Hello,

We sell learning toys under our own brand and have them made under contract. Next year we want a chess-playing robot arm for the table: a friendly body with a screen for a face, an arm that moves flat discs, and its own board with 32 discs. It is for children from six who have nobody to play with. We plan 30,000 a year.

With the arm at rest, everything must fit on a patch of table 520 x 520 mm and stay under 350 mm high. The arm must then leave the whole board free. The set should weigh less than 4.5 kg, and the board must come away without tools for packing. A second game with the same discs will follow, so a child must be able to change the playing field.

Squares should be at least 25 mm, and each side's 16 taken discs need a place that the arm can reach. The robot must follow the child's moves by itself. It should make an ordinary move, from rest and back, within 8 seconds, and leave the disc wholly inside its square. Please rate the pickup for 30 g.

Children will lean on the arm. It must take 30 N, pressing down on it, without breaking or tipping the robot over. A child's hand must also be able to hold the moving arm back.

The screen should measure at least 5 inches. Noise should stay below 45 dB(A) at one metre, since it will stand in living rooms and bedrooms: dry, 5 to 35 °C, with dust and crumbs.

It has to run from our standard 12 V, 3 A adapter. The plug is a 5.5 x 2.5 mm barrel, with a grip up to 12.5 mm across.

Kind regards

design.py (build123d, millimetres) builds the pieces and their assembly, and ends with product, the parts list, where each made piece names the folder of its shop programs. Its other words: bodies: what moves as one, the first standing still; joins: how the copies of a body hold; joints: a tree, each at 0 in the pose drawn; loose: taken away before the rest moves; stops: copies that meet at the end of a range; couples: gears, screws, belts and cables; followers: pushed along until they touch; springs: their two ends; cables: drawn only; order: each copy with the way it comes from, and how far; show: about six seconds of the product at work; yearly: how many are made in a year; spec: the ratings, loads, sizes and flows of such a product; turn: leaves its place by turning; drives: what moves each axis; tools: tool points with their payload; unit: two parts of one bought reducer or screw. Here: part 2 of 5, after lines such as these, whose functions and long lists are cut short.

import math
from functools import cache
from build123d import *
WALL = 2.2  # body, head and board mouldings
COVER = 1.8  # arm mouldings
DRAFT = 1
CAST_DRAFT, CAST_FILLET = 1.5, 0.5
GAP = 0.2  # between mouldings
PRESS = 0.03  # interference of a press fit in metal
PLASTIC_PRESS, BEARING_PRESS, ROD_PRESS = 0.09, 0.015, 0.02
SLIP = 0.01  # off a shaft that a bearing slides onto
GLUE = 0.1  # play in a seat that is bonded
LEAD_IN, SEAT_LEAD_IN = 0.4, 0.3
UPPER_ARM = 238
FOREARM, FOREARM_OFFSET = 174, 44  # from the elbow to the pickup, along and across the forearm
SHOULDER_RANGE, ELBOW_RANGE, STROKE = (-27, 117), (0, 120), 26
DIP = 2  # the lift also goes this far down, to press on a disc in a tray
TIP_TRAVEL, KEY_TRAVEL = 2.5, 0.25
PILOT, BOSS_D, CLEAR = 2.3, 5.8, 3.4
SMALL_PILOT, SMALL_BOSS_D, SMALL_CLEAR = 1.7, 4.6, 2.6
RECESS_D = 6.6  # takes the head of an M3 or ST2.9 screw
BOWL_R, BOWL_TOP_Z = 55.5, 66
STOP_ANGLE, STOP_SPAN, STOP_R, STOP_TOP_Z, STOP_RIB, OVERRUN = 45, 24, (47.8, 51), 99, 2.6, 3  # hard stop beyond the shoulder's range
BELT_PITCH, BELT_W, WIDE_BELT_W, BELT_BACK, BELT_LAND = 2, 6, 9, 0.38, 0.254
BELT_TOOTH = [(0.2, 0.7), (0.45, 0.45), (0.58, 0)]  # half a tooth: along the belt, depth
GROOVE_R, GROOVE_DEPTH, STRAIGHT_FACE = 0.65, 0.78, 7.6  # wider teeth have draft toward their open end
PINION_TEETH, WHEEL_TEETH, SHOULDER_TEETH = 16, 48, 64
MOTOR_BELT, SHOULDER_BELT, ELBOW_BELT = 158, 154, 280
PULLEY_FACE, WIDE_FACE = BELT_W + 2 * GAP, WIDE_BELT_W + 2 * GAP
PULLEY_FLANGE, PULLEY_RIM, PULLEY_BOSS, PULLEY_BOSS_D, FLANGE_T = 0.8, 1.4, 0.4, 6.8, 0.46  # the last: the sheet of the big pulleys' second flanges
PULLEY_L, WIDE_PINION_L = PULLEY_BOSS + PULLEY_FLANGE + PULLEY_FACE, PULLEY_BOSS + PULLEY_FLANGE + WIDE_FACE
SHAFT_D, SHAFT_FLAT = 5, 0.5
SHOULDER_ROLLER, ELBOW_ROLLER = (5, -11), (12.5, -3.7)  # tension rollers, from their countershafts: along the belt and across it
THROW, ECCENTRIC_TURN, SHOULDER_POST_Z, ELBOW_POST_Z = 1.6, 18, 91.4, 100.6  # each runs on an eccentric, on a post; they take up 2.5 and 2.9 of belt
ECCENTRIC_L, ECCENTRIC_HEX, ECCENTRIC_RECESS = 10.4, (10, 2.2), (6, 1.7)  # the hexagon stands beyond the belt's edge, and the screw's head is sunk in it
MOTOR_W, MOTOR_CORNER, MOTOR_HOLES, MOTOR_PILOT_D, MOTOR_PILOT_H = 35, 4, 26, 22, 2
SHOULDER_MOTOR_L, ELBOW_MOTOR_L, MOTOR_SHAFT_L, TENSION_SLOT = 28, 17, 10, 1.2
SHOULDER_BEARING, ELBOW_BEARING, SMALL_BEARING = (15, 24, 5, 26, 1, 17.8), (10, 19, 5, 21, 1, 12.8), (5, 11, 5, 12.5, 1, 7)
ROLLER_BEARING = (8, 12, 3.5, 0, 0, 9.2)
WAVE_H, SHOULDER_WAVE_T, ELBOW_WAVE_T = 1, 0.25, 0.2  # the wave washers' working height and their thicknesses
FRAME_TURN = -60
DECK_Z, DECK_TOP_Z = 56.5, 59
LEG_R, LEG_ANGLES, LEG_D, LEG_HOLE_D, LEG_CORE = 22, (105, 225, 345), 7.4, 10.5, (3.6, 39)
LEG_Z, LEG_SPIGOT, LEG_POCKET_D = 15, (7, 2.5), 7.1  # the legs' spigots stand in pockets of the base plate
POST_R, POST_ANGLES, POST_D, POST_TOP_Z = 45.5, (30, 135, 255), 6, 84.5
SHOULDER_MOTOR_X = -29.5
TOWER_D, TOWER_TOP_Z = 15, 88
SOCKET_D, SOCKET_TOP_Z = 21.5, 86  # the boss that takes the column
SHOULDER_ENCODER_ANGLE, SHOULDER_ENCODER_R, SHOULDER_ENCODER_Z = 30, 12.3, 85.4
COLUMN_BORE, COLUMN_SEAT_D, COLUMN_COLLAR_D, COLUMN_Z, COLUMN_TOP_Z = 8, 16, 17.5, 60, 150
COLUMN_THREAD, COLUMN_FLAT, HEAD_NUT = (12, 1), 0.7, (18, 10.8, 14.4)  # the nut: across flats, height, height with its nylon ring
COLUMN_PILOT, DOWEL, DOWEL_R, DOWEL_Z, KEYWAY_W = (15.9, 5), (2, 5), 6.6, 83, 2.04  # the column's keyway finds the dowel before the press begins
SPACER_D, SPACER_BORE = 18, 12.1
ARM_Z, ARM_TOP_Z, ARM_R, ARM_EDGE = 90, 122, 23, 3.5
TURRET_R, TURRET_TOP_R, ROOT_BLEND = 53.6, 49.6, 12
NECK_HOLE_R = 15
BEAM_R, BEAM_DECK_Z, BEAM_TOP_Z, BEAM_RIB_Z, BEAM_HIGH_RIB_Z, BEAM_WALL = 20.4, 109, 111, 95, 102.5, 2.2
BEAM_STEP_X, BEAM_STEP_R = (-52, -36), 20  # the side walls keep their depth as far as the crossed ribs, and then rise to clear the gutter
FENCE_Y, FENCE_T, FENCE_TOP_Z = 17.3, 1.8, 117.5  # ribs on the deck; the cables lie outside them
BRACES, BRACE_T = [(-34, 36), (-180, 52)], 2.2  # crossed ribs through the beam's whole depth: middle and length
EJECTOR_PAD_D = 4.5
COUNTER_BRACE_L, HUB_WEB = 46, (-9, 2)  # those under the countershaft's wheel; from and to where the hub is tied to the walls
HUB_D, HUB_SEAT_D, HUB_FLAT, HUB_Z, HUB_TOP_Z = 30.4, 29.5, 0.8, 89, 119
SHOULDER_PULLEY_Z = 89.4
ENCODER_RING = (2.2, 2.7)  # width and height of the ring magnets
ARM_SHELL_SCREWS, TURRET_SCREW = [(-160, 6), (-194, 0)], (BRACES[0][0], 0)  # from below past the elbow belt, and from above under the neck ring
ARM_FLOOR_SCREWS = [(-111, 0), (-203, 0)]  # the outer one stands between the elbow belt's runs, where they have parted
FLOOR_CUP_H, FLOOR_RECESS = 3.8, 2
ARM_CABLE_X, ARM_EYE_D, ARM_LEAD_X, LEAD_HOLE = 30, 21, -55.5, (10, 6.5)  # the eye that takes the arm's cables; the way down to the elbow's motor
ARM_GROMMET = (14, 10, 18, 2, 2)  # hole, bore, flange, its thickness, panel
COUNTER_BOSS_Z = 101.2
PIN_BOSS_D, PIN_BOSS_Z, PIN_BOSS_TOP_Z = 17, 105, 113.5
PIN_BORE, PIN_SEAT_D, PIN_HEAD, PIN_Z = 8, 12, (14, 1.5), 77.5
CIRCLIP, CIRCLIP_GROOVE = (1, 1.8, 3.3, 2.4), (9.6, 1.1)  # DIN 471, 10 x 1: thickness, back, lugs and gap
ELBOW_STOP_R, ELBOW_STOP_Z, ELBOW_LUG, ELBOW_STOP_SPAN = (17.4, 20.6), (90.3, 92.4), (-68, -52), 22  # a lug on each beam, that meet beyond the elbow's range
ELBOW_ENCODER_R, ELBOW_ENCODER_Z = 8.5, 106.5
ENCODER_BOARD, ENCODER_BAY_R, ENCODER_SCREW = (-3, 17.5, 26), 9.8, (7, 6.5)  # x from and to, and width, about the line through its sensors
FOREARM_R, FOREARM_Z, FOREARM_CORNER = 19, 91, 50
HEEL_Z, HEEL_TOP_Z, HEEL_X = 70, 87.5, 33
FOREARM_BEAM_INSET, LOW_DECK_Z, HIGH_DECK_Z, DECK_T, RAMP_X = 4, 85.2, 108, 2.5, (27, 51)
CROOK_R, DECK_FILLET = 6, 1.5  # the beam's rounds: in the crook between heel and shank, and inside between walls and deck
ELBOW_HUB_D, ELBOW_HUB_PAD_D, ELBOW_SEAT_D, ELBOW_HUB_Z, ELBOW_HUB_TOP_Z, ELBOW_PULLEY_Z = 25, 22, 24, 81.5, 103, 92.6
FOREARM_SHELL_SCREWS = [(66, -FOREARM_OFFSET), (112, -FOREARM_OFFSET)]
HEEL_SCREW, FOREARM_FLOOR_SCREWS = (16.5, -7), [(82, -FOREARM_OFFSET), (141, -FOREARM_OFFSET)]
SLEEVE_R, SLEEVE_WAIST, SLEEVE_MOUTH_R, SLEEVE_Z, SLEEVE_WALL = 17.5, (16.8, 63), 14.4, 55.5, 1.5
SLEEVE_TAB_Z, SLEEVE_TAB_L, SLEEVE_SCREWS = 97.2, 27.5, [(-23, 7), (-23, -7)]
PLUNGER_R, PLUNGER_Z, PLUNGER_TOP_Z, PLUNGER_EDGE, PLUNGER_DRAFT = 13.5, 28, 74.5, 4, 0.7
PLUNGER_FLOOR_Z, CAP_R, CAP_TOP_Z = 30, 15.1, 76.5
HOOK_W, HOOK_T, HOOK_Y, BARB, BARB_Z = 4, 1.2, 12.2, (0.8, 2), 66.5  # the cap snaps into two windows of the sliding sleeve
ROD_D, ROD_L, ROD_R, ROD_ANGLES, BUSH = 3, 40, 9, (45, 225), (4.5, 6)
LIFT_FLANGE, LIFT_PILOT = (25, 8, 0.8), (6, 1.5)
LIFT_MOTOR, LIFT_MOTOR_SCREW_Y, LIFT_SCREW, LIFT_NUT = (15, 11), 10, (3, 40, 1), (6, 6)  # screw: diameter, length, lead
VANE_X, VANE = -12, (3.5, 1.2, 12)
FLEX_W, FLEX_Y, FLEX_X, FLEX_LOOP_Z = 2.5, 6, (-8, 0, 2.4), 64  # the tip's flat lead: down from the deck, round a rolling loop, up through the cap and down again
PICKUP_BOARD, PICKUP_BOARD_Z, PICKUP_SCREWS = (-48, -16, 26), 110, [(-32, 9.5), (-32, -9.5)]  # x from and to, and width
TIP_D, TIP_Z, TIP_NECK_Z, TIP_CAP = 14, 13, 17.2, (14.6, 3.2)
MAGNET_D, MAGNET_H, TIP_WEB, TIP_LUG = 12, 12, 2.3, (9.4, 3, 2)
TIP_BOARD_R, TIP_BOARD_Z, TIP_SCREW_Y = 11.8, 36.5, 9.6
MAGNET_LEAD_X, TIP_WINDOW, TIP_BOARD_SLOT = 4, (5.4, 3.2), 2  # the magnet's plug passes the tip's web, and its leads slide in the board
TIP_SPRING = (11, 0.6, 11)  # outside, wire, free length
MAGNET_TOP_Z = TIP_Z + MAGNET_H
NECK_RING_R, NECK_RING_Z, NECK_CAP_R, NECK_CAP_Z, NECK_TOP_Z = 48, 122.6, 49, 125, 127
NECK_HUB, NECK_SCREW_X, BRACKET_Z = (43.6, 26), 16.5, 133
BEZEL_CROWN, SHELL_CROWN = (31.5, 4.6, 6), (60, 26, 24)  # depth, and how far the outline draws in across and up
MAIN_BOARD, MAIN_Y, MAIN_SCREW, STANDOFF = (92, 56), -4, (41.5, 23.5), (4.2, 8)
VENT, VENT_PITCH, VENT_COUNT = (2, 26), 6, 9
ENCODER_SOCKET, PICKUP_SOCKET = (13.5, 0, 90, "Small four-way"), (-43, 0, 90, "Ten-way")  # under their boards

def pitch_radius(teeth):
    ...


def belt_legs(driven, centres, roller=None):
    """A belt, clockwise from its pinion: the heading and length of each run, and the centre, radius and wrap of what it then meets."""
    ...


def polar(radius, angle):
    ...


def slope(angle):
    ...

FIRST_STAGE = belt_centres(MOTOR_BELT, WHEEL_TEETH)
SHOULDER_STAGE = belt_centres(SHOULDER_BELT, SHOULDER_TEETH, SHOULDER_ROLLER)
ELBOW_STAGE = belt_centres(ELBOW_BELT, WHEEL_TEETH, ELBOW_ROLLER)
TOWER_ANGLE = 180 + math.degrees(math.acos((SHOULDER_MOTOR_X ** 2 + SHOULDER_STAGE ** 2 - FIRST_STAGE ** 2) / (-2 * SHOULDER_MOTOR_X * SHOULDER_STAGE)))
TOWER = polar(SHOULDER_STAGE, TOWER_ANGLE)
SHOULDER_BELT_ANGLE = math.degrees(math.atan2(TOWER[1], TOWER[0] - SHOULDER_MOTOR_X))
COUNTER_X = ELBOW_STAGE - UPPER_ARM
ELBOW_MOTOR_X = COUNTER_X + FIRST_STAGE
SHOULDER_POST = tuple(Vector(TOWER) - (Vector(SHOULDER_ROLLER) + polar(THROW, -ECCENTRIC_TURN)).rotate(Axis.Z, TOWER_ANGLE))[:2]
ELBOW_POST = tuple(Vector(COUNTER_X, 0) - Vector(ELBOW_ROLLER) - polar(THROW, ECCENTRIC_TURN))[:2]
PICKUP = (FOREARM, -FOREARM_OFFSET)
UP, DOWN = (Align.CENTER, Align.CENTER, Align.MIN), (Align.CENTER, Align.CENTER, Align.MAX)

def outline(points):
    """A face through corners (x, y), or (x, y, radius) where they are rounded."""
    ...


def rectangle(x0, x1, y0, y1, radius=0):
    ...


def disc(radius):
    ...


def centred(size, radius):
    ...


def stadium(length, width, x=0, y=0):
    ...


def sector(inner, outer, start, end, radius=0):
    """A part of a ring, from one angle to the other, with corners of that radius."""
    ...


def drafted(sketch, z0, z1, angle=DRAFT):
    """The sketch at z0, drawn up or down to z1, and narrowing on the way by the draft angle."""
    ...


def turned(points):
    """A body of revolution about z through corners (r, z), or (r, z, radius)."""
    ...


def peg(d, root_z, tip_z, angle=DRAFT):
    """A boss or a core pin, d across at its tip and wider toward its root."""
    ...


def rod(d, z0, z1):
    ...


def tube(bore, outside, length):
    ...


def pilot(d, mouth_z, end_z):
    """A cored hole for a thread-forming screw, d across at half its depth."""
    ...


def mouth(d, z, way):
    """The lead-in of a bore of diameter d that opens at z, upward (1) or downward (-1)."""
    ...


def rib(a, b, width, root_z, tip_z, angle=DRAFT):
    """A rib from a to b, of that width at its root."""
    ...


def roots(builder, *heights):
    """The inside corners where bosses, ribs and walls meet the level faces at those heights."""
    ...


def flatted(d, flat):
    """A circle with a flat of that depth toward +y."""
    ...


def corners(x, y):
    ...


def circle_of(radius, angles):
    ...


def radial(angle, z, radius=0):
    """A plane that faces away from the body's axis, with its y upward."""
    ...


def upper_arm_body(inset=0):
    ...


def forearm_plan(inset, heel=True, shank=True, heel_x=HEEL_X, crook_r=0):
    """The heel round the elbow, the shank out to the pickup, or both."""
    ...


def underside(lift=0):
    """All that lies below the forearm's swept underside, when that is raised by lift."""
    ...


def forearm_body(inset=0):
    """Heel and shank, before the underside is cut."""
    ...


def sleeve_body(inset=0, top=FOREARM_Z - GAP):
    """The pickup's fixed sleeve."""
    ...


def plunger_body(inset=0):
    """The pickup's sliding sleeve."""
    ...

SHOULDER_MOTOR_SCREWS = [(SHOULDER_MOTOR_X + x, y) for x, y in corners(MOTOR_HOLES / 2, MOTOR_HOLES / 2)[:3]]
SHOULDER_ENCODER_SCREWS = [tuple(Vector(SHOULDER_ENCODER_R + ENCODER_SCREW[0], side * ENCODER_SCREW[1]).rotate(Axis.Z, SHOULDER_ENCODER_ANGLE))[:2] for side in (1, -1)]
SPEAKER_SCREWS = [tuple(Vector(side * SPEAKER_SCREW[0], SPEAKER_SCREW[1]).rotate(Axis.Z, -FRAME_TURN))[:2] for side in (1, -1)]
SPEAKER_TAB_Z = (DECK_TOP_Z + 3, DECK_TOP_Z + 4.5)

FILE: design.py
LEG_THREAD, POST_THREAD, ROLLER_THREAD, ENCODER_THREAD = (4, 11, 14), (3, 8, 10.5), (3, 6.5, 8.5), (2, 5, 7)  # thread, its depth, drilled depth
TAP_DRILL = {2: 1.6, 3: 2.5, 4: 3.3}


def tapped(thread, z, way):
    """A tapped blind hole that opens at z, upward (1) or downward (-1)."""
    d, depth, drilled = thread
    core = TAP_DRILL[d] / 2
    return turned([(0, z), (d / 2, z), (d / 2, z - way * depth), (core, z - way * depth), (core, z - way * drilled), (0, z - way * (drilled + core * slope(31)))])


def frame_plan():
    pad_x, pad_y, arm, tip = SHOULDER_MOTOR_X - MOTOR_W / 2 - 1, MOTOR_W / 2 + 1, 6, POST_R + 4.6
    speaker = -FRAME_TURN - 90
    return outline([(*polar(tip, POST_ANGLES[0] - arm), 4), (*polar(tip, POST_ANGLES[0] + arm), 4), (*polar(29, POST_ANGLES[0] + 27), 4), (*polar(16, 76), 3),
                    (*polar(30, LEG_ANGLES[0] - 13), 4), (*polar(30, LEG_ANGLES[0] + 15), 3), (*polar(tip, POST_ANGLES[1] - arm), 4), (*polar(tip, POST_ANGLES[1] + arm), 4),
                    (SHOULDER_MOTOR_X, pad_y + 1, 1.5), (pad_x, pad_y, 4), (pad_x, -pad_y, 4), (*polar(30, LEG_ANGLES[1] - 3), 4),
                    (*polar(tip, POST_ANGLES[2] - arm), 4), (*polar(tip, POST_ANGLES[2] + arm), 4), (*polar(43, TOWER_ANGLE + 12), 6), (*polar(36.5, speaker - 33), 6),
                    (*polar(39.5, speaker - 19), 3), (*polar(39.5, speaker + 19), 3), (*polar(29, 5), 3)])


def frame_casting(stock=0):
    """Without its bores and threads, and with stock on the faces that are milled."""
    with BuildPart() as frame:
        add(drafted(frame_plan(), DECK_Z, DECK_TOP_Z, 0))
        add(peg(SOCKET_D, DECK_TOP_Z, SOCKET_TOP_Z + stock, CAST_DRAFT))
        with Locations(TOWER):
            add(peg(TOWER_D, DECK_TOP_Z, TOWER_TOP_Z + stock, CAST_DRAFT))
        with Locations(*circle_of(LEG_R, LEG_ANGLES)):
            add(peg(LEG_D, DECK_Z, LEG_Z - stock, DRAFT))
        with Locations(*circle_of(POST_R, POST_ANGLES)):
            add(peg(POST_D, DECK_TOP_Z, POST_TOP_Z, DRAFT))
        with Locations(SHOULDER_POST):
            add(peg(POST_D, DECK_TOP_Z, SHOULDER_POST_Z, DRAFT))
        add(rib(TOWER, SHOULDER_POST, 3, DECK_TOP_Z, TOWER_TOP_Z - 4, DRAFT))
        with Locations(*SHOULDER_ENCODER_SCREWS):
            add(peg(SMALL_BOSS_D, DECK_TOP_Z, SHOULDER_ENCODER_Z, DRAFT))
        for a, b in (((0, 0), TOWER), (TOWER, polar(POST_R, POST_ANGLES[2])), ((0, 0), polar(POST_R, POST_ANGLES[0])), SHOULDER_ENCODER_SCREWS):
            add(rib(a, b, 2.8, DECK_TOP_Z, DECK_TOP_Z + 14, CAST_DRAFT))
        with Locations(*SPEAKER_SCREWS):
            add(peg(POST_D, DECK_TOP_Z, SPEAKER_TAB_Z[0], CAST_DRAFT))
        fillet(roots(frame, DECK_Z, DECK_TOP_Z), CAST_FILLET)
        with Locations(*circle_of(LEG_R, LEG_ANGLES)):
            add(peg(LEG_CORE[0], DECK_TOP_Z, LEG_CORE[1], CAST_DRAFT), mode=Mode.SUBTRACT)
        with BuildSketch(Plane.XY.offset(DECK_Z)):  # the motor slides in these to tension its belt
            with Locations((SHOULDER_MOTOR_X, 0)):
                SlotCenterToCenter(TENSION_SLOT, MOTOR_PILOT_D + 0.3, rotation=SHOULDER_BELT_ANGLE)
            with Locations(*SHOULDER_MOTOR_SCREWS):
                SlotCenterToCenter(TENSION_SLOT, CLEAR, rotation=SHOULDER_BELT_ANGLE)
        extrude(amount=DECK_TOP_Z - DECK_Z, mode=Mode.SUBTRACT)
    return frame.part


def make_body_frame():
    with BuildPart() as frame:
        add(frame_casting())
        add([rod(COLUMN_SEAT_D, DECK_Z, SOCKET_TOP_Z), mouth(COLUMN_SEAT_D, SOCKET_TOP_Z, 1)], mode=Mode.SUBTRACT)
        with Locations(TOWER):
            add(rod(SMALL_BEARING[1] - BEARING_PRESS, DECK_Z, TOWER_TOP_Z), mode=Mode.SUBTRACT)
            add([mouth(SMALL_BEARING[1], TOWER_TOP_Z, 1), mouth(SMALL_BEARING[1], DECK_Z, -1)], mode=Mode.SUBTRACT)
        with Locations(*circle_of(LEG_R, LEG_ANGLES)):
            add([tapped(LEG_THREAD, LEG_Z, -1), Pos(0, 0, LEG_Z) * tube(LEG_SPIGOT[0], LEG_HOLE_D, LEG_SPIGOT[1])], mode=Mode.SUBTRACT)
        with Locations(radial(90 - FRAME_TURN, DOWEL_Z).location):
            add(rod(DOWEL[0] - ROD_PRESS, DOWEL_R, DOWEL_R + DOWEL[1]), mode=Mode.SUBTRACT)
        with Locations(*circle_of(POST_R, POST_ANGLES)):
            add(tapped(POST_THREAD, POST_TOP_Z, 1), mode=Mode.SUBTRACT)
        with Locations(SHOULDER_POST):
            add(tapped(ROLLER_THREAD, SHOULDER_POST_Z, 1), mode=Mode.SUBTRACT)
        with Locations(*SHOULDER_ENCODER_SCREWS):
            add(tapped(ENCODER_THREAD, SHOULDER_ENCODER_Z, 1), mode=Mode.SUBTRACT)
        with Locations(*SPEAKER_SCREWS):
            add(rod(3, DECK_Z, SPEAKER_TAB_Z[0]), mode=Mode.SUBTRACT)
    return frame.part


COLUMN_BEARING_Z = HUB_Z - SHOULDER_BEARING[4]
COLUMN_SHOULDER_Z = HUB_TOP_Z + SHOULDER_BEARING[4] + WAVE_H
COLUMN_RELIEF = (10.6, BRACKET_Z - 3.15, BRACKET_Z)  # diameter, from, to


def make_column():
    seat, journal, thread, bore = (COLUMN_SEAT_D + PRESS) / 2, (SHOULDER_BEARING[0] - SLIP) / 2, COLUMN_THREAD[0] / 2, COLUMN_BORE / 2
    (relief, relief_from, relief_to), nose, nose_z = COLUMN_RELIEF, COLUMN_PILOT[0] / 2, COLUMN_Z + COLUMN_PILOT[1]
    with BuildPart() as column:
        add(turned([(bore, COLUMN_Z), (nose - LEAD_IN, COLUMN_Z), (nose, COLUMN_Z + LEAD_IN), (nose, nose_z - LEAD_IN), (seat, nose_z), (seat, SOCKET_TOP_Z), (COLUMN_COLLAR_D / 2, SOCKET_TOP_Z),
                    (COLUMN_COLLAR_D / 2, COLUMN_BEARING_Z), (journal, COLUMN_BEARING_Z), (journal, COLUMN_SHOULDER_Z - 0.2), (journal - 0.2, COLUMN_SHOULDER_Z),
                    (thread, COLUMN_SHOULDER_Z), (thread, relief_from), (relief / 2, relief_from), (relief / 2, relief_to), (thread, relief_to),
                    (thread, COLUMN_TOP_Z - 0.7), (thread - 0.7, COLUMN_TOP_Z), (bore, COLUMN_TOP_Z)]))
        with Locations((0, thread - COLUMN_FLAT, relief_to)):  # the flat clocks the head
            Box(2 * thread, thread, COLUMN_TOP_Z, align=(Align.CENTER, Align.MIN, Align.MIN), mode=Mode.SUBTRACT)
        with BuildSketch(radial(90, DOWEL_Z + GAP, DOWEL_R - GAP)):  # the keyway clocks the column in the frame
            SlotArc(Edge.make_line((0, 0), (0, COLUMN_Z - DOWEL_Z - KEYWAY_W)), KEYWAY_W)
        extrude(amount=seat, mode=Mode.SUBTRACT)
    return column.part


def make_head_spacer():
    bore, length = SPACER_BORE / 2, BRACKET_Z - COLUMN_SHOULDER_Z
    with BuildPart() as spacer:
        Cylinder(SPACER_D / 2, length, align=UP)
        chamfer(spacer.edges().filter_by(GeomType.CIRCLE), 0.3)
        Cylinder(bore, length, align=UP, mode=Mode.SUBTRACT)
    return spacer.part


# Belt drives

SHOULDER_SHAFT_Z = (DECK_Z - SMALL_BEARING[4] - PULLEY_L, TOWER_TOP_Z + SMALL_BEARING[4] + WIDE_PINION_L)
ELBOW_SHAFT_Z = (COUNTER_BOSS_Z - SMALL_BEARING[4] - PULLEY_L, BEAM_TOP_Z + SMALL_BEARING[4] + PULLEY_L)


def countershaft(length, upper_flat):
    """It slides through its bearings. Its ends are knurled before it is ground, and the pulleys on them locate it."""
    with BuildPart() as shaft:
        Cylinder((SHAFT_D - SLIP) / 2, length, align=UP)
        chamfer(shaft.edges().filter_by(GeomType.CIRCLE), 0.3)
        for z, flat in ((0, PULLEY_L), (length - upper_flat, upper_flat)):
            with Locations((0, SHAFT_D / 2 - SHAFT_FLAT, z)):
                Box(SHAFT_D, SHAFT_D, flat, align=(Align.CENTER, Align.MIN, Align.MIN), mode=Mode.SUBTRACT)
    return shaft.part


def make_shoulder_countershaft():
    return countershaft(SHOULDER_SHAFT_Z[1] - SHOULDER_SHAFT_Z[0], WIDE_PINION_L)


def make_elbow_countershaft():
    return countershaft(ELBOW_SHAFT_Z[1] - ELBOW_SHAFT_Z[0], PULLEY_L)


def toothed(teeth):
    """The outline of a GT2 pulley, with a groove toward +y."""
    tip = pitch_radius(teeth) - BELT_LAND
    with BuildSketch() as sketch:
        Circle(tip)
        with PolarLocations(tip - GROOVE_DEPTH + GROOVE_R, teeth, start_angle=90):
            Circle(GROOVE_R, mode=Mode.SUBTRACT)
    return sketch.sketch


def pulley(teeth, face, seat, flat, boss_z=None):
    """The flange stands on z = 0 and the teeth on it, round a bore with a flat. A boss bears on a bearing's inner ring."""
    with BuildPart() as wheel:
        Cylinder(pitch_radius(teeth) + PULLEY_RIM, PULLEY_FLANGE, align=UP)
        add(drafted(toothed(teeth), PULLEY_FLANGE, PULLEY_FLANGE + min(face, STRAIGHT_FACE), 0))
        if face > STRAIGHT_FACE:
            add(drafted(toothed(teeth), PULLEY_FLANGE + STRAIGHT_FACE, PULLEY_FLANGE + face, 2 * DRAFT))
        if boss_z is not None:
            add(rod(PULLEY_BOSS_D, boss_z, boss_z + PULLEY_BOSS))
        add(drafted(flatted(seat - PLASTIC_PRESS, flat - PLASTIC_PRESS / 2), -PULLEY_BOSS, PULLEY_FLANGE + face + PULLEY_BOSS, 0), mode=Mode.SUBTRACT)
    return wheel.part


def tooth_lead_in(teeth, z):
    """What is taken off the teeth's open ends at z, so that a belt slides on."""
    tip = pitch_radius(teeth) - BELT_LAND
    return turned([(tip - 0.6, z), (tip + 1, z), (tip + 1, z - 1.6)])


def make_pinion():
    end = PULLEY_FLANGE + PULLEY_FACE
    with BuildPart() as pinion:
        add(pulley(PINION_TEETH, PULLEY_FACE, SHAFT_D, SHAFT_FLAT, end))
        add([tooth_lead_in(PINION_TEETH, end), mouth(SHAFT_D - 0.2, 0, -1), mouth(SHAFT_D - 0.2, PULLEY_L, 1)], mode=Mode.SUBTRACT)
    return pinion.part


def make_wide_pinion():
    with BuildPart() as pinion:
        add(pulley(PINION_TEETH, WIDE_FACE, SHAFT_D, SHAFT_FLAT, -PULLEY_BOSS))
        add([tooth_lead_in(PINION_TEETH, PULLEY_FLANGE + WIDE_FACE), mouth(SHAFT_D - 0.2, -PULLEY_BOSS, -1)], mode=Mode.SUBTRACT)
    return pinion.part


def wheel_pockets(rim, hub, count, mouth_z, floor_z):
    """Pockets between the spokes of a wheel."""
    with BuildSketch() as pocket:
        Circle(rim)
        Circle(hub, mode=Mode.SUBTRACT)
        with PolarLocations(rim / 2, count):
            Rectangle(rim + 2, 1.3, mode=Mode.SUBTRACT)
        fillet(pocket.vertices(), 0.7)
    return [drafted(face, mouth_z, floor_z) for face in pocket.faces()]


def make_wheel():
    with BuildPart() as wheel:
        add(pulley(WHEEL_TEETH, PULLEY_FACE, SHAFT_D, SHAFT_FLAT, PULLEY_L - PULLEY_BOSS))
        add(wheel_pockets(pitch_radius(WHEEL_TEETH) - 2.6, SHAFT_D / 2 + 1.8, 6, PULLEY_L, 1.6), mode=Mode.SUBTRACT)
        add(mouth(SHAFT_D - 0.2, PULLEY_L, 1), mode=Mode.SUBTRACT)
    return wheel.part


def make_shoulder_pulley():
    """The hub's flat drives it, and the ring magnet that is bonded in its counterbore keeps it on."""
    end, counterbore = PULLEY_FLANGE + WIDE_FACE, HUB_Z + ENCODER_RING[1] - SHOULDER_PULLEY_Z
    with BuildPart() as ring:
        add(pulley(SHOULDER_TEETH, WIDE_FACE, HUB_SEAT_D, HUB_FLAT))
        add([mouth(HUB_SEAT_D - PLASTIC_PRESS, end, 1), rod(HUB_SEAT_D + 2 * ENCODER_RING[0] + 2 * GAP, 0, counterbore)], mode=Mode.SUBTRACT)
        add(wheel_pockets(pitch_radius(SHOULDER_TEETH) - 2.2, HUB_SEAT_D / 2 + 1.6, 8, end, counterbore + 1.6), mode=Mode.SUBTRACT)
    return ring.part


def make_elbow_pulley():
    """The hub's flat drives it, and the ring magnet that is bonded behind it keeps it on."""
    with BuildPart() as ring:
        add(pulley(WHEEL_TEETH, PULLEY_FACE, ELBOW_SEAT_D, HUB_FLAT))
        add(mouth(ELBOW_SEAT_D - PLASTIC_PRESS, 0, -1), mode=Mode.SUBTRACT)
    return ring.part


def second_flange(teeth, seat):
    """It is shut in on the hub, over a pulley's open side."""
    with BuildPart() as flange:
        Cylinder(pitch_radius(teeth) + PULLEY_RIM, FLANGE_T, align=UP)
        Cylinder((seat + GAP) / 2, FLANGE_T, align=UP, mode=Mode.SUBTRACT)
    return flange.part


def make_shoulder_flange():
    return second_flange(SHOULDER_TEETH, HUB_SEAT_D)


def make_elbow_flange():
    return second_flange(WHEEL_TEETH, ELBOW_SEAT_D)


def make_eccentric():
    """Turned about its screw, it moves the two bearings on its journal into the belt."""
    (bore, _, width, _, _, land), (flats, height), (recess, sunk) = ROLLER_BEARING, ECCENTRIC_HEX, ECCENTRIC_RECESS
    with BuildPart() as eccentric:
        add([peg(bore - 0.16, 2 * width + 0.1, 0, DRAFT / 2), rod(land, 2 * width + 0.1, ECCENTRIC_L - height)])
        with Locations((THROW, 0)):
            add(drafted(outline(circle_of(flats / math.sqrt(3), range(0, 360, 60))), ECCENTRIC_L - height, ECCENTRIC_L))
            add([peg(3.1, 0, ECCENTRIC_L, DRAFT / 2), peg(recess, ECCENTRIC_L, ECCENTRIC_L - sunk)], mode=Mode.SUBTRACT)
    return eccentric.part


def belt_point(s, h, legs):
    """The point s along a belt, clockwise from where it leaves the pinion, and h outside its pitch line."""
    s %= sum(run + wrap for _, run, _, _, wrap in legs)
    for heading, run, (x, y), radius, wrap in legs:
        if s < run + wrap + 1e-6:
            short, turn = max(run - s, 0), heading - max(s - run, 0) / radius
            return x - (radius + h) * math.sin(turn) - short * math.cos(turn), y + (radius + h) * math.cos(turn) - short * math.sin(turn)
        s -= run + wrap


def in_mesh(driven, centres, heading, driven_turn):
    """Where a belt's first tooth lies, and how the pinion is turned, when the driven pulley is turned so."""
    rise, run, _, radius, _ = belt_legs(driven, centres)[0]
    first = (run + radius * (rise - math.radians(driven_turn - heading))) % BELT_PITCH
    return first, heading + math.degrees(rise - first / pitch_radius(PINION_TEETH))


def belt(length, width, first, *layout):
    legs, tooth, start = belt_legs(*layout), [(-u, h) for u, h in BELT_TOOTH[::-1]] + BELT_TOOTH, 0
    inside = [belt_point(first + k * BELT_PITCH + u, -BELT_LAND - h, legs) for k in range(length // BELT_PITCH) for u, h in tooth]
    with BuildPart() as loop:
        with BuildLine() as back:
            for _, run, _, _, wrap in legs:
                leaves, meets, middle, end = [belt_point(start + s, BELT_BACK, legs) for s in (0, run, run + wrap / 2, run + wrap)]
                Line(leaves, meets)
                ThreePointArc(meets, middle, end)
                start += run + wrap
        extrude(Face(back.wire(), [Wire.make_polygon(inside)]), amount=width, dir=(0, 0, 1))
    return loop.part


SHOULDER_FIRST_TOOTH, SHOULDER_COUNTER_TURN = in_mesh(SHOULDER_TEETH, SHOULDER_STAGE, TOWER_ANGLE + 180, -FRAME_TURN)
SHOULDER_MOTOR_TOOTH, SHOULDER_MOTOR_TURN = in_mesh(WHEEL_TEETH, FIRST_STAGE, SHOULDER_BELT_ANGLE, SHOULDER_COUNTER_TURN)
ELBOW_FIRST_TOOTH, ELBOW_COUNTER_TURN = in_mesh(WHEEL_TEETH, ELBOW_STAGE, 180, 0)
ELBOW_MOTOR_TOOTH, ELBOW_MOTOR_TURN = in_mesh(WHEEL_TEETH, FIRST_STAGE, 180, ELBOW_COUNTER_TURN)


def make_shoulder_motor_belt():
    return belt(MOTOR_BELT, BELT_W, SHOULDER_MOTOR_TOOTH, WHEEL_TEETH, FIRST_STAGE)


def make_shoulder_belt():
    return belt(SHOULDER_BELT, WIDE_BELT_W, SHOULDER_FIRST_TOOTH, SHOULDER_TEETH, SHOULDER_STAGE, SHOULDER_ROLLER)


def make_elbow_motor_belt():
    return belt(MOTOR_BELT, BELT_W, ELBOW_MOTOR_TOOTH, WHEEL_TEETH, FIRST_STAGE)


def make_elbow_belt():
    return belt(ELBOW_BELT, BELT_W, ELBOW_FIRST_TOOTH, WHEEL_TEETH, ELBOW_STAGE, ELBOW_ROLLER)


# Upper arm, about the shoulder's axis

ELBOW_MOTOR_SCREWS = [(ELBOW_MOTOR_X + x, y) for x, y in corners(MOTOR_HOLES / 2, MOTOR_HOLES / 2)]
ELBOW_ENCODER_SCREWS = [(ELBOW_ENCODER_R + ENCODER_SCREW[0] - UPPER_ARM, side * ENCODER_SCREW[1]) for side in (1, -1)]
ARM_POST_Z = ARM_Z + FLOOR_CUP_H
TURRET_POST_Z = ARM_TOP_Z - FLOOR_CUP_H
HUB_SHOULDER_Z = SHOULDER_PULLEY_Z + PULLEY_FLANGE + WIDE_FACE + FLANGE_T
ARM_LEAD_HOLES = [(ARM_LEAD_X, 0), (ELBOW_ENCODER_R + ENCODER_SOCKET[0] - UPPER_ARM, 0)]  # for the elbow motor's and encoder's plugs
BEAM_BORES = [(0, SHOULDER_BEARING[1] - BEARING_PRESS, HUB_Z, HUB_TOP_Z), (COUNTER_X, SMALL_BEARING[1] - BEARING_PRESS, COUNTER_BOSS_Z, BEAM_TOP_Z),
              (-UPPER_ARM, PIN_SEAT_D, PIN_BOSS_Z, PIN_BOSS_TOP_Z)]


def beam_plan(inset):
    return stadium(UPPER_ARM + 2 * (BEAM_R - inset), 2 * (BEAM_R - inset), -UPPER_ARM / 2)


def side_view(points):
    """A profile (x, z), drawn right across an arm."""
    with BuildPart() as block:
        with BuildSketch(Plane.XZ):
            add(outline(points))
        extrude(amount=130, both=True)
    return block.part


def seat_contour(d, shoulder_z, end_z):
    """What the mill takes off a hub, to leave a seat with a flat and a lead-in."""
    way = math.copysign(1, end_z - shoulder_z)
    with BuildPart() as waste:
        add(rod(d + 4, shoulder_z, end_z))
        add(drafted(flatted(d, HUB_FLAT), shoulder_z, end_z, 0), mode=Mode.SUBTRACT)
        add(turned([(d / 2 - SEAT_LEAD_IN, end_z), (d / 2 + 1, end_z), (d / 2 + 1, end_z - way * (1 + SEAT_LEAD_IN))]))
    return waste.part


def crossed_ribs(x, length, half, root_z, tip_z):
    """They keep the open beam from twisting, and end inside its walls."""
    with BuildPart() as ribs:
        for side in (1, -1):
            add(rib((x - length, 2 * side * half), (x + length, -2 * side * half), BRACE_T, root_z, tip_z, CAST_DRAFT))
        add(drafted(rectangle(x - length, x + length, -half, half), root_z, tip_z, 0), mode=Mode.INTERSECT)
    return ribs.part


def ejector_pads(x, length, half, root_z, tip_z):
    """They fill the sharp corners where crossed ribs meet the walls."""
    across = half - EJECTOR_PAD_D / 2 + 0.4
    return [Pos(x + u, v) * peg(EJECTOR_PAD_D, root_z, tip_z, CAST_DRAFT) for u, v in corners(across * length / (2 * half) - BRACE_T / 2, across)]


def deck_fence():
    """Two ribs along the deck, which close round the hub."""
    outer, inner, (x, length) = FENCE_Y + FENCE_T / 2, FENCE_Y - FENCE_T / 2, BRACES[-1]
    half = [(HUB_WEB[1], outer), *[(x - length / 2 - 2 * BRACE_T, y) for y in (outer, inner)], (HUB_WEB[0], inner)]
    return drafted(outline(half + [(u, -v) for u, v in half[::-1]]), BEAM_TOP_Z, FENCE_TOP_Z, CAST_DRAFT)

def elbow_stop():
    """The rim of the upper beam's round end, drawn down into the way of the forearm's lug."""
    meets = ELBOW_LUG[0] - ELBOW_RANGE[1] - OVERRUN
    with BuildPart() as stop:
        add(drafted(disc(BEAM_R), BEAM_TOP_Z, ELBOW_STOP_Z[0]))
        add(drafted(disc(BEAM_R - BEAM_WALL), BEAM_DECK_Z, ELBOW_STOP_Z[0], -CAST_DRAFT), mode=Mode.SUBTRACT)
        add(drafted(sector(BEAM_R - 2 * BEAM_WALL, BEAM_R + 1, meets - ELBOW_STOP_SPAN, meets), BEAM_RIB_Z, ELBOW_STOP_Z[0]), mode=Mode.INTERSECT)
    return stop.part


def upper_arm_casting(stock=0):
    """Without its bores and threads, and with stock on the faces that are milled."""
    web = BEAM_R - BEAM_WALL / 2
    with BuildPart() as beam:
        add(drafted(beam_plan(0), BEAM_TOP_Z, BEAM_RIB_Z))
        add(drafted(beam_plan(BEAM_WALL), BEAM_DECK_Z, BEAM_RIB_Z - 1, -CAST_DRAFT), mode=Mode.SUBTRACT)
        add(side_view([(BEAM_STEP_X[0], BEAM_RIB_Z - 1), (BEAM_STEP_X[1], BEAM_HIGH_RIB_Z, BEAM_STEP_R), (TURRET_R, BEAM_HIGH_RIB_Z), (TURRET_R, BEAM_RIB_Z - 1)]), mode=Mode.SUBTRACT)
        add(drafted(stadium(ARM_CABLE_X + ARM_EYE_D / 2, ARM_EYE_D, (ARM_CABLE_X + ARM_EYE_D / 2) / 2), BEAM_DECK_Z, BEAM_TOP_Z, 0))
        add([peg(HUB_D, BEAM_DECK_Z, HUB_Z - stock, CAST_DRAFT), peg(HUB_D - 0.5, BEAM_TOP_Z, HUB_TOP_Z + stock, CAST_DRAFT)])
        with Locations((COUNTER_X, 0)):
            add(peg(TOWER_D, BEAM_DECK_Z, COUNTER_BOSS_Z - stock, CAST_DRAFT))
        with Locations((-UPPER_ARM, 0)):
            add([peg(PIN_BOSS_D, BEAM_DECK_Z, PIN_BOSS_Z - stock, CAST_DRAFT), peg(PIN_BOSS_D, BEAM_TOP_Z, PIN_BOSS_TOP_Z + stock, CAST_DRAFT)])
            for angle in (90, 180, 270):
                add(rib((0, 0), polar(web, angle), 4, BEAM_DECK_Z, PIN_BOSS_Z + 0.5, CAST_DRAFT))
        with Locations(*ARM_FLOOR_SCREWS):
            add(peg(POST_D, BEAM_DECK_Z, ARM_POST_Z, DRAFT))
        with Locations(TURRET_SCREW):
            add([peg(POST_D + 1, BEAM_TOP_Z, TURRET_POST_Z, CAST_DRAFT), peg(POST_D + 1, BEAM_DECK_Z, BEAM_HIGH_RIB_Z, CAST_DRAFT)])
        with Locations(ELBOW_POST):
            add(peg(POST_D, BEAM_DECK_Z, ELBOW_POST_Z, CAST_DRAFT))
        with Locations(*ELBOW_ENCODER_SCREWS):
            add(peg(SMALL_BOSS_D, BEAM_DECK_Z, ELBOW_ENCODER_Z, CAST_DRAFT))
        for x, length in [*BRACES, (COUNTER_X, COUNTER_BRACE_L)]:
            add(crossed_ribs(x, length, web, BEAM_DECK_Z, BEAM_HIGH_RIB_Z + GAP))
        add([drafted(rectangle(*HUB_WEB, -web, web), BEAM_DECK_Z, BEAM_HIGH_RIB_Z + GAP, CAST_DRAFT), deck_fence()])
        for x, length in BRACES:
            add(crossed_ribs(x, length, FENCE_Y, BEAM_TOP_Z, FENCE_TOP_Z))
        fillet(roots(beam, BEAM_DECK_Z, BEAM_TOP_Z), CAST_FILLET)
        for x, length in BRACES:
            add(ejector_pads(x, length, web, BEAM_DECK_Z, BEAM_HIGH_RIB_Z + GAP) + ejector_pads(x, length, FENCE_Y, BEAM_TOP_Z, FENCE_TOP_Z))
        add(ejector_pads(COUNTER_X, COUNTER_BRACE_L, web, BEAM_DECK_Z, BEAM_HIGH_RIB_Z + GAP))
        with Locations((-UPPER_ARM, 0)):
            add(elbow_stop())
        with BuildSketch(Plane.XY.offset(BEAM_DECK_Z)):
            with Locations((ELBOW_MOTOR_X, 0)):
                SlotCenterToCenter(TENSION_SLOT, MOTOR_PILOT_D + 0.3)
            with Locations(*ELBOW_MOTOR_SCREWS):
                SlotCenterToCenter(TENSION_SLOT, CLEAR)
            with Locations(*ARM_SHELL_SCREWS):
                Circle(CLEAR / 2)
            with Locations(*ARM_LEAD_HOLES):
                SlotOverall(*LEAD_HOLE, rotation=90)
            with Locations((ARM_CABLE_X, 0)):
                Circle(ARM_GROMMET[0] / 2)
        extrude(amount=BEAM_TOP_Z - BEAM_DECK_Z, mode=Mode.SUBTRACT)
    return beam.part


def make_upper_arm_beam():
    with BuildPart() as beam:
        add(upper_arm_casting())
        add(seat_contour(HUB_SEAT_D, HUB_SHOULDER_Z, HUB_Z), mode=Mode.SUBTRACT)
        for x, d, z0, z1 in BEAM_BORES:
            with Locations((x, 0)):
                add([rod(d, z0, z1), mouth(d, z0, -1), mouth(d, z1, 1)], mode=Mode.SUBTRACT)
        with Locations(*ARM_FLOOR_SCREWS):
            add(tapped(POST_THREAD, ARM_POST_Z, -1), mode=Mode.SUBTRACT)
        with Locations(TURRET_SCREW):
            add(tapped(POST_THREAD, TURRET_POST_Z, 1), mode=Mode.SUBTRACT)
        with Locations(ELBOW_POST):
            add(tapped(ROLLER_THREAD, ELBOW_POST_Z, -1), mode=Mode.SUBTRACT)
        with Locations(*ELBOW_ENCODER_SCREWS):
            add(rod(2, ELBOW_ENCODER_Z, BEAM_TOP_Z), mode=Mode.SUBTRACT)
    return beam.part


def make_upper_arm_shell():
    roof = ARM_TOP_Z - COVER
    stop = (SHOULDER_RANGE[1] - SHOULDER_RANGE[0]) / 2 + OVERRUN + STOP_SPAN / 2 + math.degrees(STOP_RIB / sum(STOP_R))
    with BuildPart() as inside:  # screw bosses and the ribs that meet the shoulder's stop
        with Locations(*ARM_SHELL_SCREWS):
            add(peg(BOSS_D, ARM_TOP_Z, BEAM_TOP_Z))
        for side in (1, -1):
            add(rib((STOP_R[0] - 0.5, 0), (TURRET_R, 0), STOP_RIB, ARM_TOP_Z, ARM_Z + 1, DRAFT / 2), rotation=(0, 0, side * stop))
        add(upper_arm_body(COVER / 2), mode=Mode.INTERSECT)
    with BuildPart() as shell:
        add(upper_arm_body())
        add(upper_arm_body(COVER), mode=Mode.SUBTRACT)
        add(inside.part)
        add(rod(2 * NECK_HOLE_R, roof - 1, ARM_TOP_Z), mode=Mode.SUBTRACT)
        with Locations(*ARM_SHELL_SCREWS):
            add(pilot(PILOT, BEAM_TOP_Z, roof), mode=Mode.SUBTRACT)
        cup, hole = floor_cup(0)
        with Locations(Location((*TURRET_SCREW, ARM_TOP_Z), (180, 0, 0))):
            add(cup)
            add(hole, mode=Mode.SUBTRACT)
    return shell.part


def floor_cup(z):
    """A cup on a floor whose underside is at z, and the hole that takes a screw and its head."""
    return peg(RECESS_D + 3, z + 1, z + FLOOR_CUP_H), [peg(RECESS_D, z, z + FLOOR_RECESS), rod(CLEAR, z, z + FLOOR_CUP_H)]


def make_upper_arm_floor():
    """It runs from the body to the forearm's heel, and drops off when the elbow is opened."""
    half, start, end = ARM_R - COVER - GAP, -TURRET_R - 1.5, 15 - UPPER_ARM
    cup, hole = floor_cup(ARM_Z)
    with BuildPart() as floor:
        with BuildSketch(Plane.XY.offset(ARM_Z)):
            add(rectangle(end, 0, -half, half))
            Circle(BOWL_R + GAP, mode=Mode.SUBTRACT)
            with Locations((-UPPER_ARM, 0)):
                Circle(ARM_R + 0.5, mode=Mode.SUBTRACT)
            with Locations(ELBOW_POST):
                Circle(ECCENTRIC_HEX[0] / math.sqrt(3) + 0.5, mode=Mode.SUBTRACT)
        extrude(amount=COVER)
        for side in (1, -1):
            add(rib((start, side * (half - 1)), (end + 1, side * (half - 1)), 1.2, ARM_Z + COVER, BEAM_RIB_Z - 0.4))
        with Locations(*ARM_FLOOR_SCREWS):
            add(cup)
            fillet(roots(floor, ARM_Z + COVER), 0.3)
            add(hole, mode=Mode.SUBTRACT)
    return floor.part


PIN_TOP_Z = PIN_BOSS_TOP_Z + PIN_HEAD[1]
CIRCLIP_Z = ELBOW_HUB_Z - ELBOW_BEARING[4] - CIRCLIP[0]


def make_elbow_pin():
    seat, journal, bore, head = (PIN_SEAT_D + PRESS) / 2, (ELBOW_BEARING[0] - SLIP) / 2, PIN_BORE / 2, PIN_HEAD[0] / 2
    groove, groove_top = CIRCLIP_GROOVE[0] / 2, CIRCLIP_Z + CIRCLIP_GROOVE[1]
    with BuildPart() as pin:
        add(turned([(bore + GAP, PIN_Z), (journal - LEAD_IN, PIN_Z), (journal, PIN_Z + LEAD_IN), (journal, CIRCLIP_Z), (groove, CIRCLIP_Z), (groove, groove_top),
                    (journal, groove_top), (journal, PIN_BOSS_Z), (seat - 0.2, PIN_BOSS_Z), (seat, PIN_BOSS_Z + 0.2), (seat, PIN_BOSS_TOP_Z), (head, PIN_BOSS_TOP_Z),
                    (head, PIN_TOP_Z), (bore + LEAD_IN, PIN_TOP_Z), (bore, PIN_TOP_Z - LEAD_IN), (bore, PIN_Z + GAP)]))
    return pin.part


# Forearm, about the elbow's axis

def at_pickup(places):
    return [(PICKUP[0] + x, PICKUP[1] + y) for x, y in places]


RODS = circle_of(ROD_R, ROD_ANGLES)
LIFT_MOTOR_SCREWS = [(0, LIFT_MOTOR_SCREW_Y), (0, -LIFT_MOTOR_SCREW_Y)]
LIFT_STOP_Z = CAP_TOP_Z + STROKE
FOREARM_POSTS = [(HEEL_SCREW, HEEL_Z), *[(place, FOREARM_Z) for place in FOREARM_FLOOR_SCREWS]]
HEEL_THREAD = (3, 7.5, 8.5)  # thread, its depth, drilled depth
PICKUP_WINDOW = (7, 16)  # the pickup cable is plugged in through it, from below


def under_deck(drop=0):
    """All that lies below the top of the forearm beam's stepped deck, when that is lowered by drop."""
    shift = drop * math.tan(math.atan2(HIGH_DECK_Z - LOW_DECK_Z, RAMP_X[1] - RAMP_X[0]) / 2)
    return side_view([(-60, 40), (240, 40), (240, HIGH_DECK_Z - drop), (RAMP_X[1] + shift, HIGH_DECK_Z - drop, 8 - drop),
                      (RAMP_X[0] + shift, LOW_DECK_Z - drop, 5 + drop), (-60, LOW_DECK_Z - drop)])


def pickup_bay(lift=0):
    """Where the forearm beam's side ribs give way to the pickup."""
    ribs, deck = FOREARM_Z + FOREARM_BEAM_INSET + lift, HIGH_DECK_Z - DECK_T + lift
    return side_view([(FOREARM - 38 - lift, ribs - 2), (FOREARM - 24 - lift, deck), (240, deck), (240, ribs - 2)])


def forearm_beam_body(inset=0):
    with BuildPart() as body:
        add(drafted(forearm_plan(FOREARM_BEAM_INSET + inset, heel_x=HEEL_X - 4, crook_r=CROOK_R + inset), HEEL_Z, HIGH_DECK_Z + 1, DRAFT))
        add(under_deck(inset * DECK_T / BEAM_WALL), mode=Mode.INTERSECT)
    return body.part


def forearm_casting(stock=0):
    """Without its bores and threads, and with stock on the faces that are milled."""
    low, high = LOW_DECK_Z - DECK_T, HIGH_DECK_Z - DECK_T
    with BuildPart() as beam:
        add(forearm_beam_body())
        with BuildPart(mode=Mode.SUBTRACT) as room:
            add(forearm_beam_body(BEAM_WALL))
            deck = Shell([face for face in room.faces() if face.normal_at().Z > 0.3])
            fillet([edge for edge in deck.edges() if sum(edge in face.edges() for face in deck.faces()) == 1], DECK_FILLET)
        add([underside(FOREARM_BEAM_INSET), pickup_bay()], mode=Mode.SUBTRACT)
        add([peg(ELBOW_HUB_D, LOW_DECK_Z, ELBOW_HUB_TOP_Z + stock, CAST_DRAFT), peg(ELBOW_HUB_PAD_D, low, ELBOW_HUB_Z - stock, CAST_DRAFT)])
        for place, z in FOREARM_POSTS:
            with Locations(place):
                add(peg(POST_D, low if z == HEEL_Z else high, z + FLOOR_CUP_H, DRAFT))
        with Locations(*at_pickup(SLEEVE_SCREWS)):
            add(peg(POST_D, high, SLEEVE_TAB_Z, DRAFT))
        with Locations(*at_pickup(RODS)):
            add(peg(POST_D, high, LIFT_STOP_Z, CAST_DRAFT))
        with Locations(*at_pickup(PICKUP_SCREWS)):
            add(peg(SMALL_BOSS_D, HIGH_DECK_Z, PICKUP_BOARD_Z, CAST_DRAFT))
        add(drafted(sector(*ELBOW_STOP_R, *ELBOW_LUG, 0.8), LOW_DECK_Z, ELBOW_STOP_Z[1], CAST_DRAFT))
        fillet(roots(beam, LOW_DECK_Z, high, HIGH_DECK_Z), CAST_FILLET)
        with BuildSketch(Plane.XY.offset(high)):
            with Locations(*FOREARM_SHELL_SCREWS):
                Circle(CLEAR / 2)
            with Locations(*at_pickup([(FLEX_X[0], FLEX_Y)])):
                SlotOverall(FLEX_W + 2.5, 2.4, rotation=90)
            with Locations(*at_pickup([PICKUP_SOCKET[:2]])):
                RectangleRounded(*PICKUP_WINDOW, 1.5)
            with Locations(PICKUP):
                Circle(LIFT_PILOT[0] / 2 + 0.1)
            with Locations(*at_pickup([(VANE_X, 0)])):
                RectangleRounded(VANE[0] + 2, VANE[1] + 2, 1)
        extrude(amount=DECK_T, mode=Mode.SUBTRACT)
    return beam.part


def make_forearm_beam():
    bore = ELBOW_BEARING[1]
    with BuildPart() as beam:
        add(forearm_casting())
        add(seat_contour(ELBOW_SEAT_D, ELBOW_PULLEY_Z, ELBOW_HUB_TOP_Z), mode=Mode.SUBTRACT)
        add([rod(bore - BEARING_PRESS, ELBOW_HUB_Z, ELBOW_HUB_TOP_Z), mouth(bore, ELBOW_HUB_Z, -1), mouth(bore, ELBOW_HUB_TOP_Z, 1)], mode=Mode.SUBTRACT)
        with Locations(*FOREARM_FLOOR_SCREWS):
            add(tapped(POST_THREAD, FOREARM_Z + FLOOR_CUP_H, -1), mode=Mode.SUBTRACT)
        with Locations(HEEL_SCREW):
            add(tapped(HEEL_THREAD, HEEL_Z + FLOOR_CUP_H, -1), mode=Mode.SUBTRACT)
        with Locations(*at_pickup(SLEEVE_SCREWS)):
            add(rod(3, SLEEVE_TAB_Z, HIGH_DECK_Z), mode=Mode.SUBTRACT)
        with Locations(*at_pickup(RODS)):
            add(rod(ROD_D - ROD_PRESS, LIFT_STOP_Z, HIGH_DECK_Z), mode=Mode.SUBTRACT)
        with Locations(*at_pickup(LIFT_MOTOR_SCREWS + PICKUP_SCREWS)):
            add(rod(2, HIGH_DECK_Z - DECK_T, PICKUP_BOARD_Z), mode=Mode.SUBTRACT)
    return beam.part


def make_forearm_shell():
    roof = ARM_TOP_Z - COVER
    with BuildPart() as shell:
        add(forearm_body())
        add([forearm_body(COVER), underside()], mode=Mode.SUBTRACT)
        with BuildSketch(Plane.XY.offset(HEEL_TOP_Z)):  # the shell lifts off over the pulley and the stop's lug
            Circle(pitch_radius(WHEEL_TEETH) + PULLEY_RIM + 0.5)
            add(sector(ELBOW_HUB_D / 2, ELBOW_STOP_R[1] + 0.5, ELBOW_LUG[0] - 2, ELBOW_LUG[1] + 2, 1))
        extrude(amount=-COVER, mode=Mode.SUBTRACT)
        with Locations(*FOREARM_SHELL_SCREWS):
            add(peg(BOSS_D, roof, HIGH_DECK_Z))
            add(pilot(PILOT, HIGH_DECK_Z, roof), mode=Mode.SUBTRACT)
    return shell.part


def make_forearm_floor():
    with BuildPart() as floor:
        add(drafted(forearm_plan(COVER + GAP), HEEL_Z - 1, FOREARM_Z + 5))
        add(underside(COVER), mode=Mode.INTERSECT)
        add(underside(), mode=Mode.SUBTRACT)
        split(bisect_by=Plane((FOREARM - 12, 0, 0), z_dir=(-1, 0, 0)))
        with Locations(PICKUP):
            add(rod(2 * SLEEVE_R + 1, FOREARM_Z - 1, FOREARM_Z + 5), mode=Mode.SUBTRACT)
        for place, z in FOREARM_POSTS:
            cup, hole = floor_cup(z)
            with Locations(place):
                add(cup)
                add(hole, mode=Mode.SUBTRACT)
    return floor.part


# Pickup, about its own axis, let down to 2 above the end of its stroke

TIP_WEB_Z = MAGNET_TOP_Z + TIP_WEB
HOOK_LEAN = (PLUNGER_TOP_Z - BARB_Z) * slope(0.7)
HOOK_ROOT_Y = HOOK_Y - HOOK_LEAN
SLEEVE_RISER_X = -11  # the sleeve's wall rises to its tab beyond this


def make_upper_sleeve():
    top, tab = FOREARM_Z - GAP, SLEEVE_TAB_Z - WALL
    with BuildPart() as sleeve:
        add(sleeve_body(top=SLEEVE_TAB_Z))
        add(drafted(rectangle(SLEEVE_RISER_X, 30, -30, 30), top, SLEEVE_TAB_Z + 1, -2 * DRAFT), mode=Mode.SUBTRACT)
        add(drafted(outline([(SLEEVE_RISER_X - 2, 11), (-SLEEVE_TAB_L, 11, 3.5), (-SLEEVE_TAB_L, -11, 3.5), (SLEEVE_RISER_X - 2, -11)]), tab, SLEEVE_TAB_Z, 0))
        add(sleeve_body(SLEEVE_WALL, SLEEVE_TAB_Z + 1), mode=Mode.SUBTRACT)
        with PolarLocations(0, 4, start_angle=45):  # these ribs end the stroke
            add(drafted(rectangle(SLEEVE_MOUTH_R - 0.1, SLEEVE_MOUTH_R + 1.2, -0.9, 0.9), SLEEVE_Z + 2, PLUNGER_TOP_Z - DIP, DRAFT / 2))
            add(drafted(rectangle(SLEEVE_MOUTH_R + 0.5, SLEEVE_MOUTH_R + 1.9, -0.8, 0.8), SLEEVE_WAIST[1] - 1, PLUNGER_TOP_Z - DIP, DRAFT / 2))
        add(rod(2 * SLEEVE_MOUTH_R, SLEEVE_Z, SLEEVE_Z + 2.6), mode=Mode.SUBTRACT)
        with Locations(*SLEEVE_SCREWS):
            add(rod(CLEAR, tab, SLEEVE_TAB_Z), mode=Mode.SUBTRACT)
    return sleeve.part


def hook_window(side, reach=PLUNGER_R + 2):
    """For one of the cap's hooks, drawn out along y to that distance."""
    half = HOOK_W / 2 + 0.3
    return drafted(rectangle(-half, half, side * (HOOK_Y - HOOK_T), side * reach), BARB_Z - BARB[1] - 0.3, BARB_Z + 0.03, 0)


def make_lower_sleeve():
    guide = TIP_D + 0.6
    with BuildPart() as sleeve:
        add(plunger_body())
        add(plunger_body(SLEEVE_WALL), mode=Mode.SUBTRACT)
        add(peg(guide + 2.4, PLUNGER_FLOOR_Z - 0.5, TIP_BOARD_Z))  # the tip's guide, and bosses for its board
        with PolarLocations(0, 2, start_angle=90):
            add(drafted(rectangle(guide / 2 - 1, PLUNGER_R - 1, -SMALL_BOSS_D / 2, SMALL_BOSS_D / 2), PLUNGER_FLOOR_Z - 0.3, TIP_BOARD_Z))
        add(drafted(rectangle(-TIP_LUG[0] - 0.4, TIP_LUG[0] + 0.4, -TIP_LUG[1] / 2 - GAP, TIP_LUG[1] / 2 + GAP), PLUNGER_FLOOR_Z, TIP_BOARD_Z + 1, -DRAFT), mode=Mode.SUBTRACT)
        add(peg(guide, TIP_BOARD_Z, PLUNGER_Z, DRAFT / 2), mode=Mode.SUBTRACT)
        with Locations((0, TIP_SCREW_Y), (0, -TIP_SCREW_Y)):
            add(pilot(SMALL_PILOT, TIP_BOARD_Z, PLUNGER_FLOOR_Z - 0.5), mode=Mode.SUBTRACT)
        add([hook_window(1), hook_window(-1)], mode=Mode.SUBTRACT)
    return sleeve.part


def cap_hook():
    """It hangs from the cap on the +y side."""
    barb, ramp = BARB
    with BuildPart() as hook:
        with BuildSketch(Plane.YZ):
            add(outline([(HOOK_ROOT_Y - HOOK_T - HOOK_LEAN, PLUNGER_TOP_Z), (HOOK_Y - HOOK_T, BARB_Z - ramp), (HOOK_Y - GAP, BARB_Z - ramp), (HOOK_Y + barb, BARB_Z - 0.3),
                         (HOOK_Y + barb, BARB_Z), (HOOK_Y, BARB_Z), (HOOK_ROOT_Y, PLUNGER_TOP_Z)]))
        extrude(amount=HOOK_W / 2, both=True)
        draft([face for face in hook.faces() if abs(face.normal_at().X) > 0.9], Plane((0, 0, PLUNGER_TOP_Z), z_dir=(0, 0, -1)), DRAFT)
    return hook.part


def make_plunger_cap():
    """Nut and bushes are bonded into it on a jig that stands for the screw and the rods."""
    spigot = PLUNGER_R - SLEEVE_WALL + (PLUNGER_TOP_Z - 2.5 - PLUNGER_FLOOR_Z) * slope(PLUNGER_DRAFT) - 0.03
    down_x, *weave = FLEX_X
    with BuildPart() as cap:
        add(turned([(spigot - 1.3, PLUNGER_TOP_Z), (spigot + 0.03, PLUNGER_TOP_Z), (spigot, PLUNGER_TOP_Z - 2.1), (spigot - LEAD_IN, PLUNGER_TOP_Z - 2.5), (spigot - 1.2, PLUNGER_TOP_Z - 2.5)]))
        add(drafted(centred((HOOK_W + 2, 2 * CAP_R), 0), PLUNGER_TOP_Z, BARB_Z, 0), mode=Mode.SUBTRACT)
        add(rod(2 * CAP_R, PLUNGER_TOP_Z, CAP_TOP_Z))
        with PolarLocations(0, 2):
            add(drafted(rectangle(-HOOK_W / 2, HOOK_W / 2, HOOK_ROOT_Y, HOOK_Y + BARB[0] + 0.4), PLUNGER_TOP_Z, CAP_TOP_Z, 0), mode=Mode.SUBTRACT)
            add(cap_hook())
        add(peg(LIFT_NUT[0] + 2.4, PLUNGER_TOP_Z, CAP_TOP_Z - LIFT_NUT[1]))
        with Locations(*RODS):
            add(peg(BUSH[0] + 2, PLUNGER_TOP_Z, CAP_TOP_Z - BUSH[1]))
            add(rod(BUSH[0] + GLUE, CAP_TOP_Z - BUSH[1], CAP_TOP_Z), mode=Mode.SUBTRACT)
        add(rod(LIFT_NUT[0] + GLUE, CAP_TOP_Z - LIFT_NUT[1], CAP_TOP_Z), mode=Mode.SUBTRACT)
        add(rib((VANE_X - VANE[0] / 2, 0), (VANE_X + VANE[0] / 2, 0), VANE[1], CAP_TOP_Z, CAP_TOP_Z + VANE[2], DRAFT / 2))
        with BuildSketch(Plane.XY.offset(PLUNGER_TOP_Z)):  # the flat lead slides in the first slot, and is held by its weave through the other two
            with Locations((down_x, FLEX_Y)):
                SlotOverall(FLEX_W + 1, 1.2, rotation=90)
            with Locations(*[(x, FLEX_Y) for x in weave]):
                SlotOverall(FLEX_W + 0.8, 0.8, rotation=90)
        extrude(amount=CAP_TOP_Z - PLUNGER_TOP_Z, mode=Mode.SUBTRACT)
    return cap.part


def make_tip():
    """Pushed right in, it stops with its rim on the tip board, and the switch has travel to spare."""
    top, pocket, cup = TIP_BOARD_Z - TIP_TRAVEL, MAGNET_D / 2 + 0.03, TIP_SPRING[0] / 2 + GAP
    outer = TIP_D / 2 + (PLUNGER_FLOOR_Z - TIP_NECK_Z) * slope(DRAFT / 2)
    with BuildPart() as tip:
        add(turned([(pocket + (MAGNET_TOP_Z - TIP_NECK_Z) * slope(DRAFT / 2), TIP_NECK_Z), (TIP_D / 2, TIP_NECK_Z), (outer, PLUNGER_FLOOR_Z), (outer - 0.05, top), (cup + 0.1, top),
                    (cup, TIP_WEB_Z), (CLEAR / 2, TIP_WEB_Z), (CLEAR / 2, MAGNET_TOP_Z), (pocket, MAGNET_TOP_Z)]))
        with PolarLocations(0, 2):  # lugs keep it in and keep it from turning
            add(drafted(rectangle(cup + 0.5, TIP_LUG[0], -TIP_LUG[1] / 2, TIP_LUG[1] / 2), PLUNGER_FLOOR_Z, PLUNGER_FLOOR_Z + TIP_LUG[2], 0))
        add(drafted(rectangle(0, TIP_WINDOW[0], -TIP_WINDOW[1] / 2, TIP_WINDOW[1] / 2, 0.3), MAGNET_TOP_Z, TIP_WEB_Z, 0), mode=Mode.SUBTRACT)
    return tip.part


def make_tip_cap():
    """A soft ring round the magnet's bare poles. The disc's roof is the gap that lets it go again."""
    d, height = TIP_CAP
    with BuildPart() as cap:
        add(turned([(MAGNET_D / 2 - 0.04, 0), (d / 2, 0, 0.6), (d / 2, height, 0.6), (MAGNET_D / 2 - 0.04, height)]))
    return cap.part


def make_tip_spring():
    with BuildPart() as spring:
        Cylinder(TIP_SPRING[0] / 2, TIP_BOARD_Z - TIP_WEB_Z, align=UP)
        Cylinder(TIP_SPRING[0] / 2 - TIP_SPRING[1], TIP_BOARD_Z - TIP_WEB_Z, align=UP, mode=Mode.SUBTRACT)
    return spring.part


# Neck and head

NECK_SCREWS = [(NECK_SCREW_X, 0), (-NECK_SCREW_X, 0)]
MAIN_SCREWS = [(x, MAIN_Y + y) for x, y in corners(*MAIN_SCREW)]
SHELL_BACK = -SHELL_CROWN[0] + WALL
VENTS = [(VENT_PITCH * (k - (VENT_COUNT - 1) / 2), -2) for k in range(VENT_COUNT)]


def make_neck_ring():
    with BuildPart() as ring:
        add(turned([(SPACER_D / 2 + 0.4, NECK_RING_Z), (NECK_RING_R, NECK_RING_Z), (NECK_RING_R, NECK_CAP_Z), (NECK_HUB[1] / 2 - 2.2, NECK_CAP_Z),
                    (NECK_HUB[1] / 2 - 2.3, NECK_TOP_Z), (SPACER_D / 2 + 0.5, NECK_TOP_Z)]))
        with Locations(*NECK_SCREWS):
            add(peg(BOSS_D, NECK_CAP_Z, BRACKET_Z))
            add(pilot(PILOT, BRACKET_Z, NECK_CAP_Z - 0.8), mode=Mode.SUBTRACT)
    return ring.part
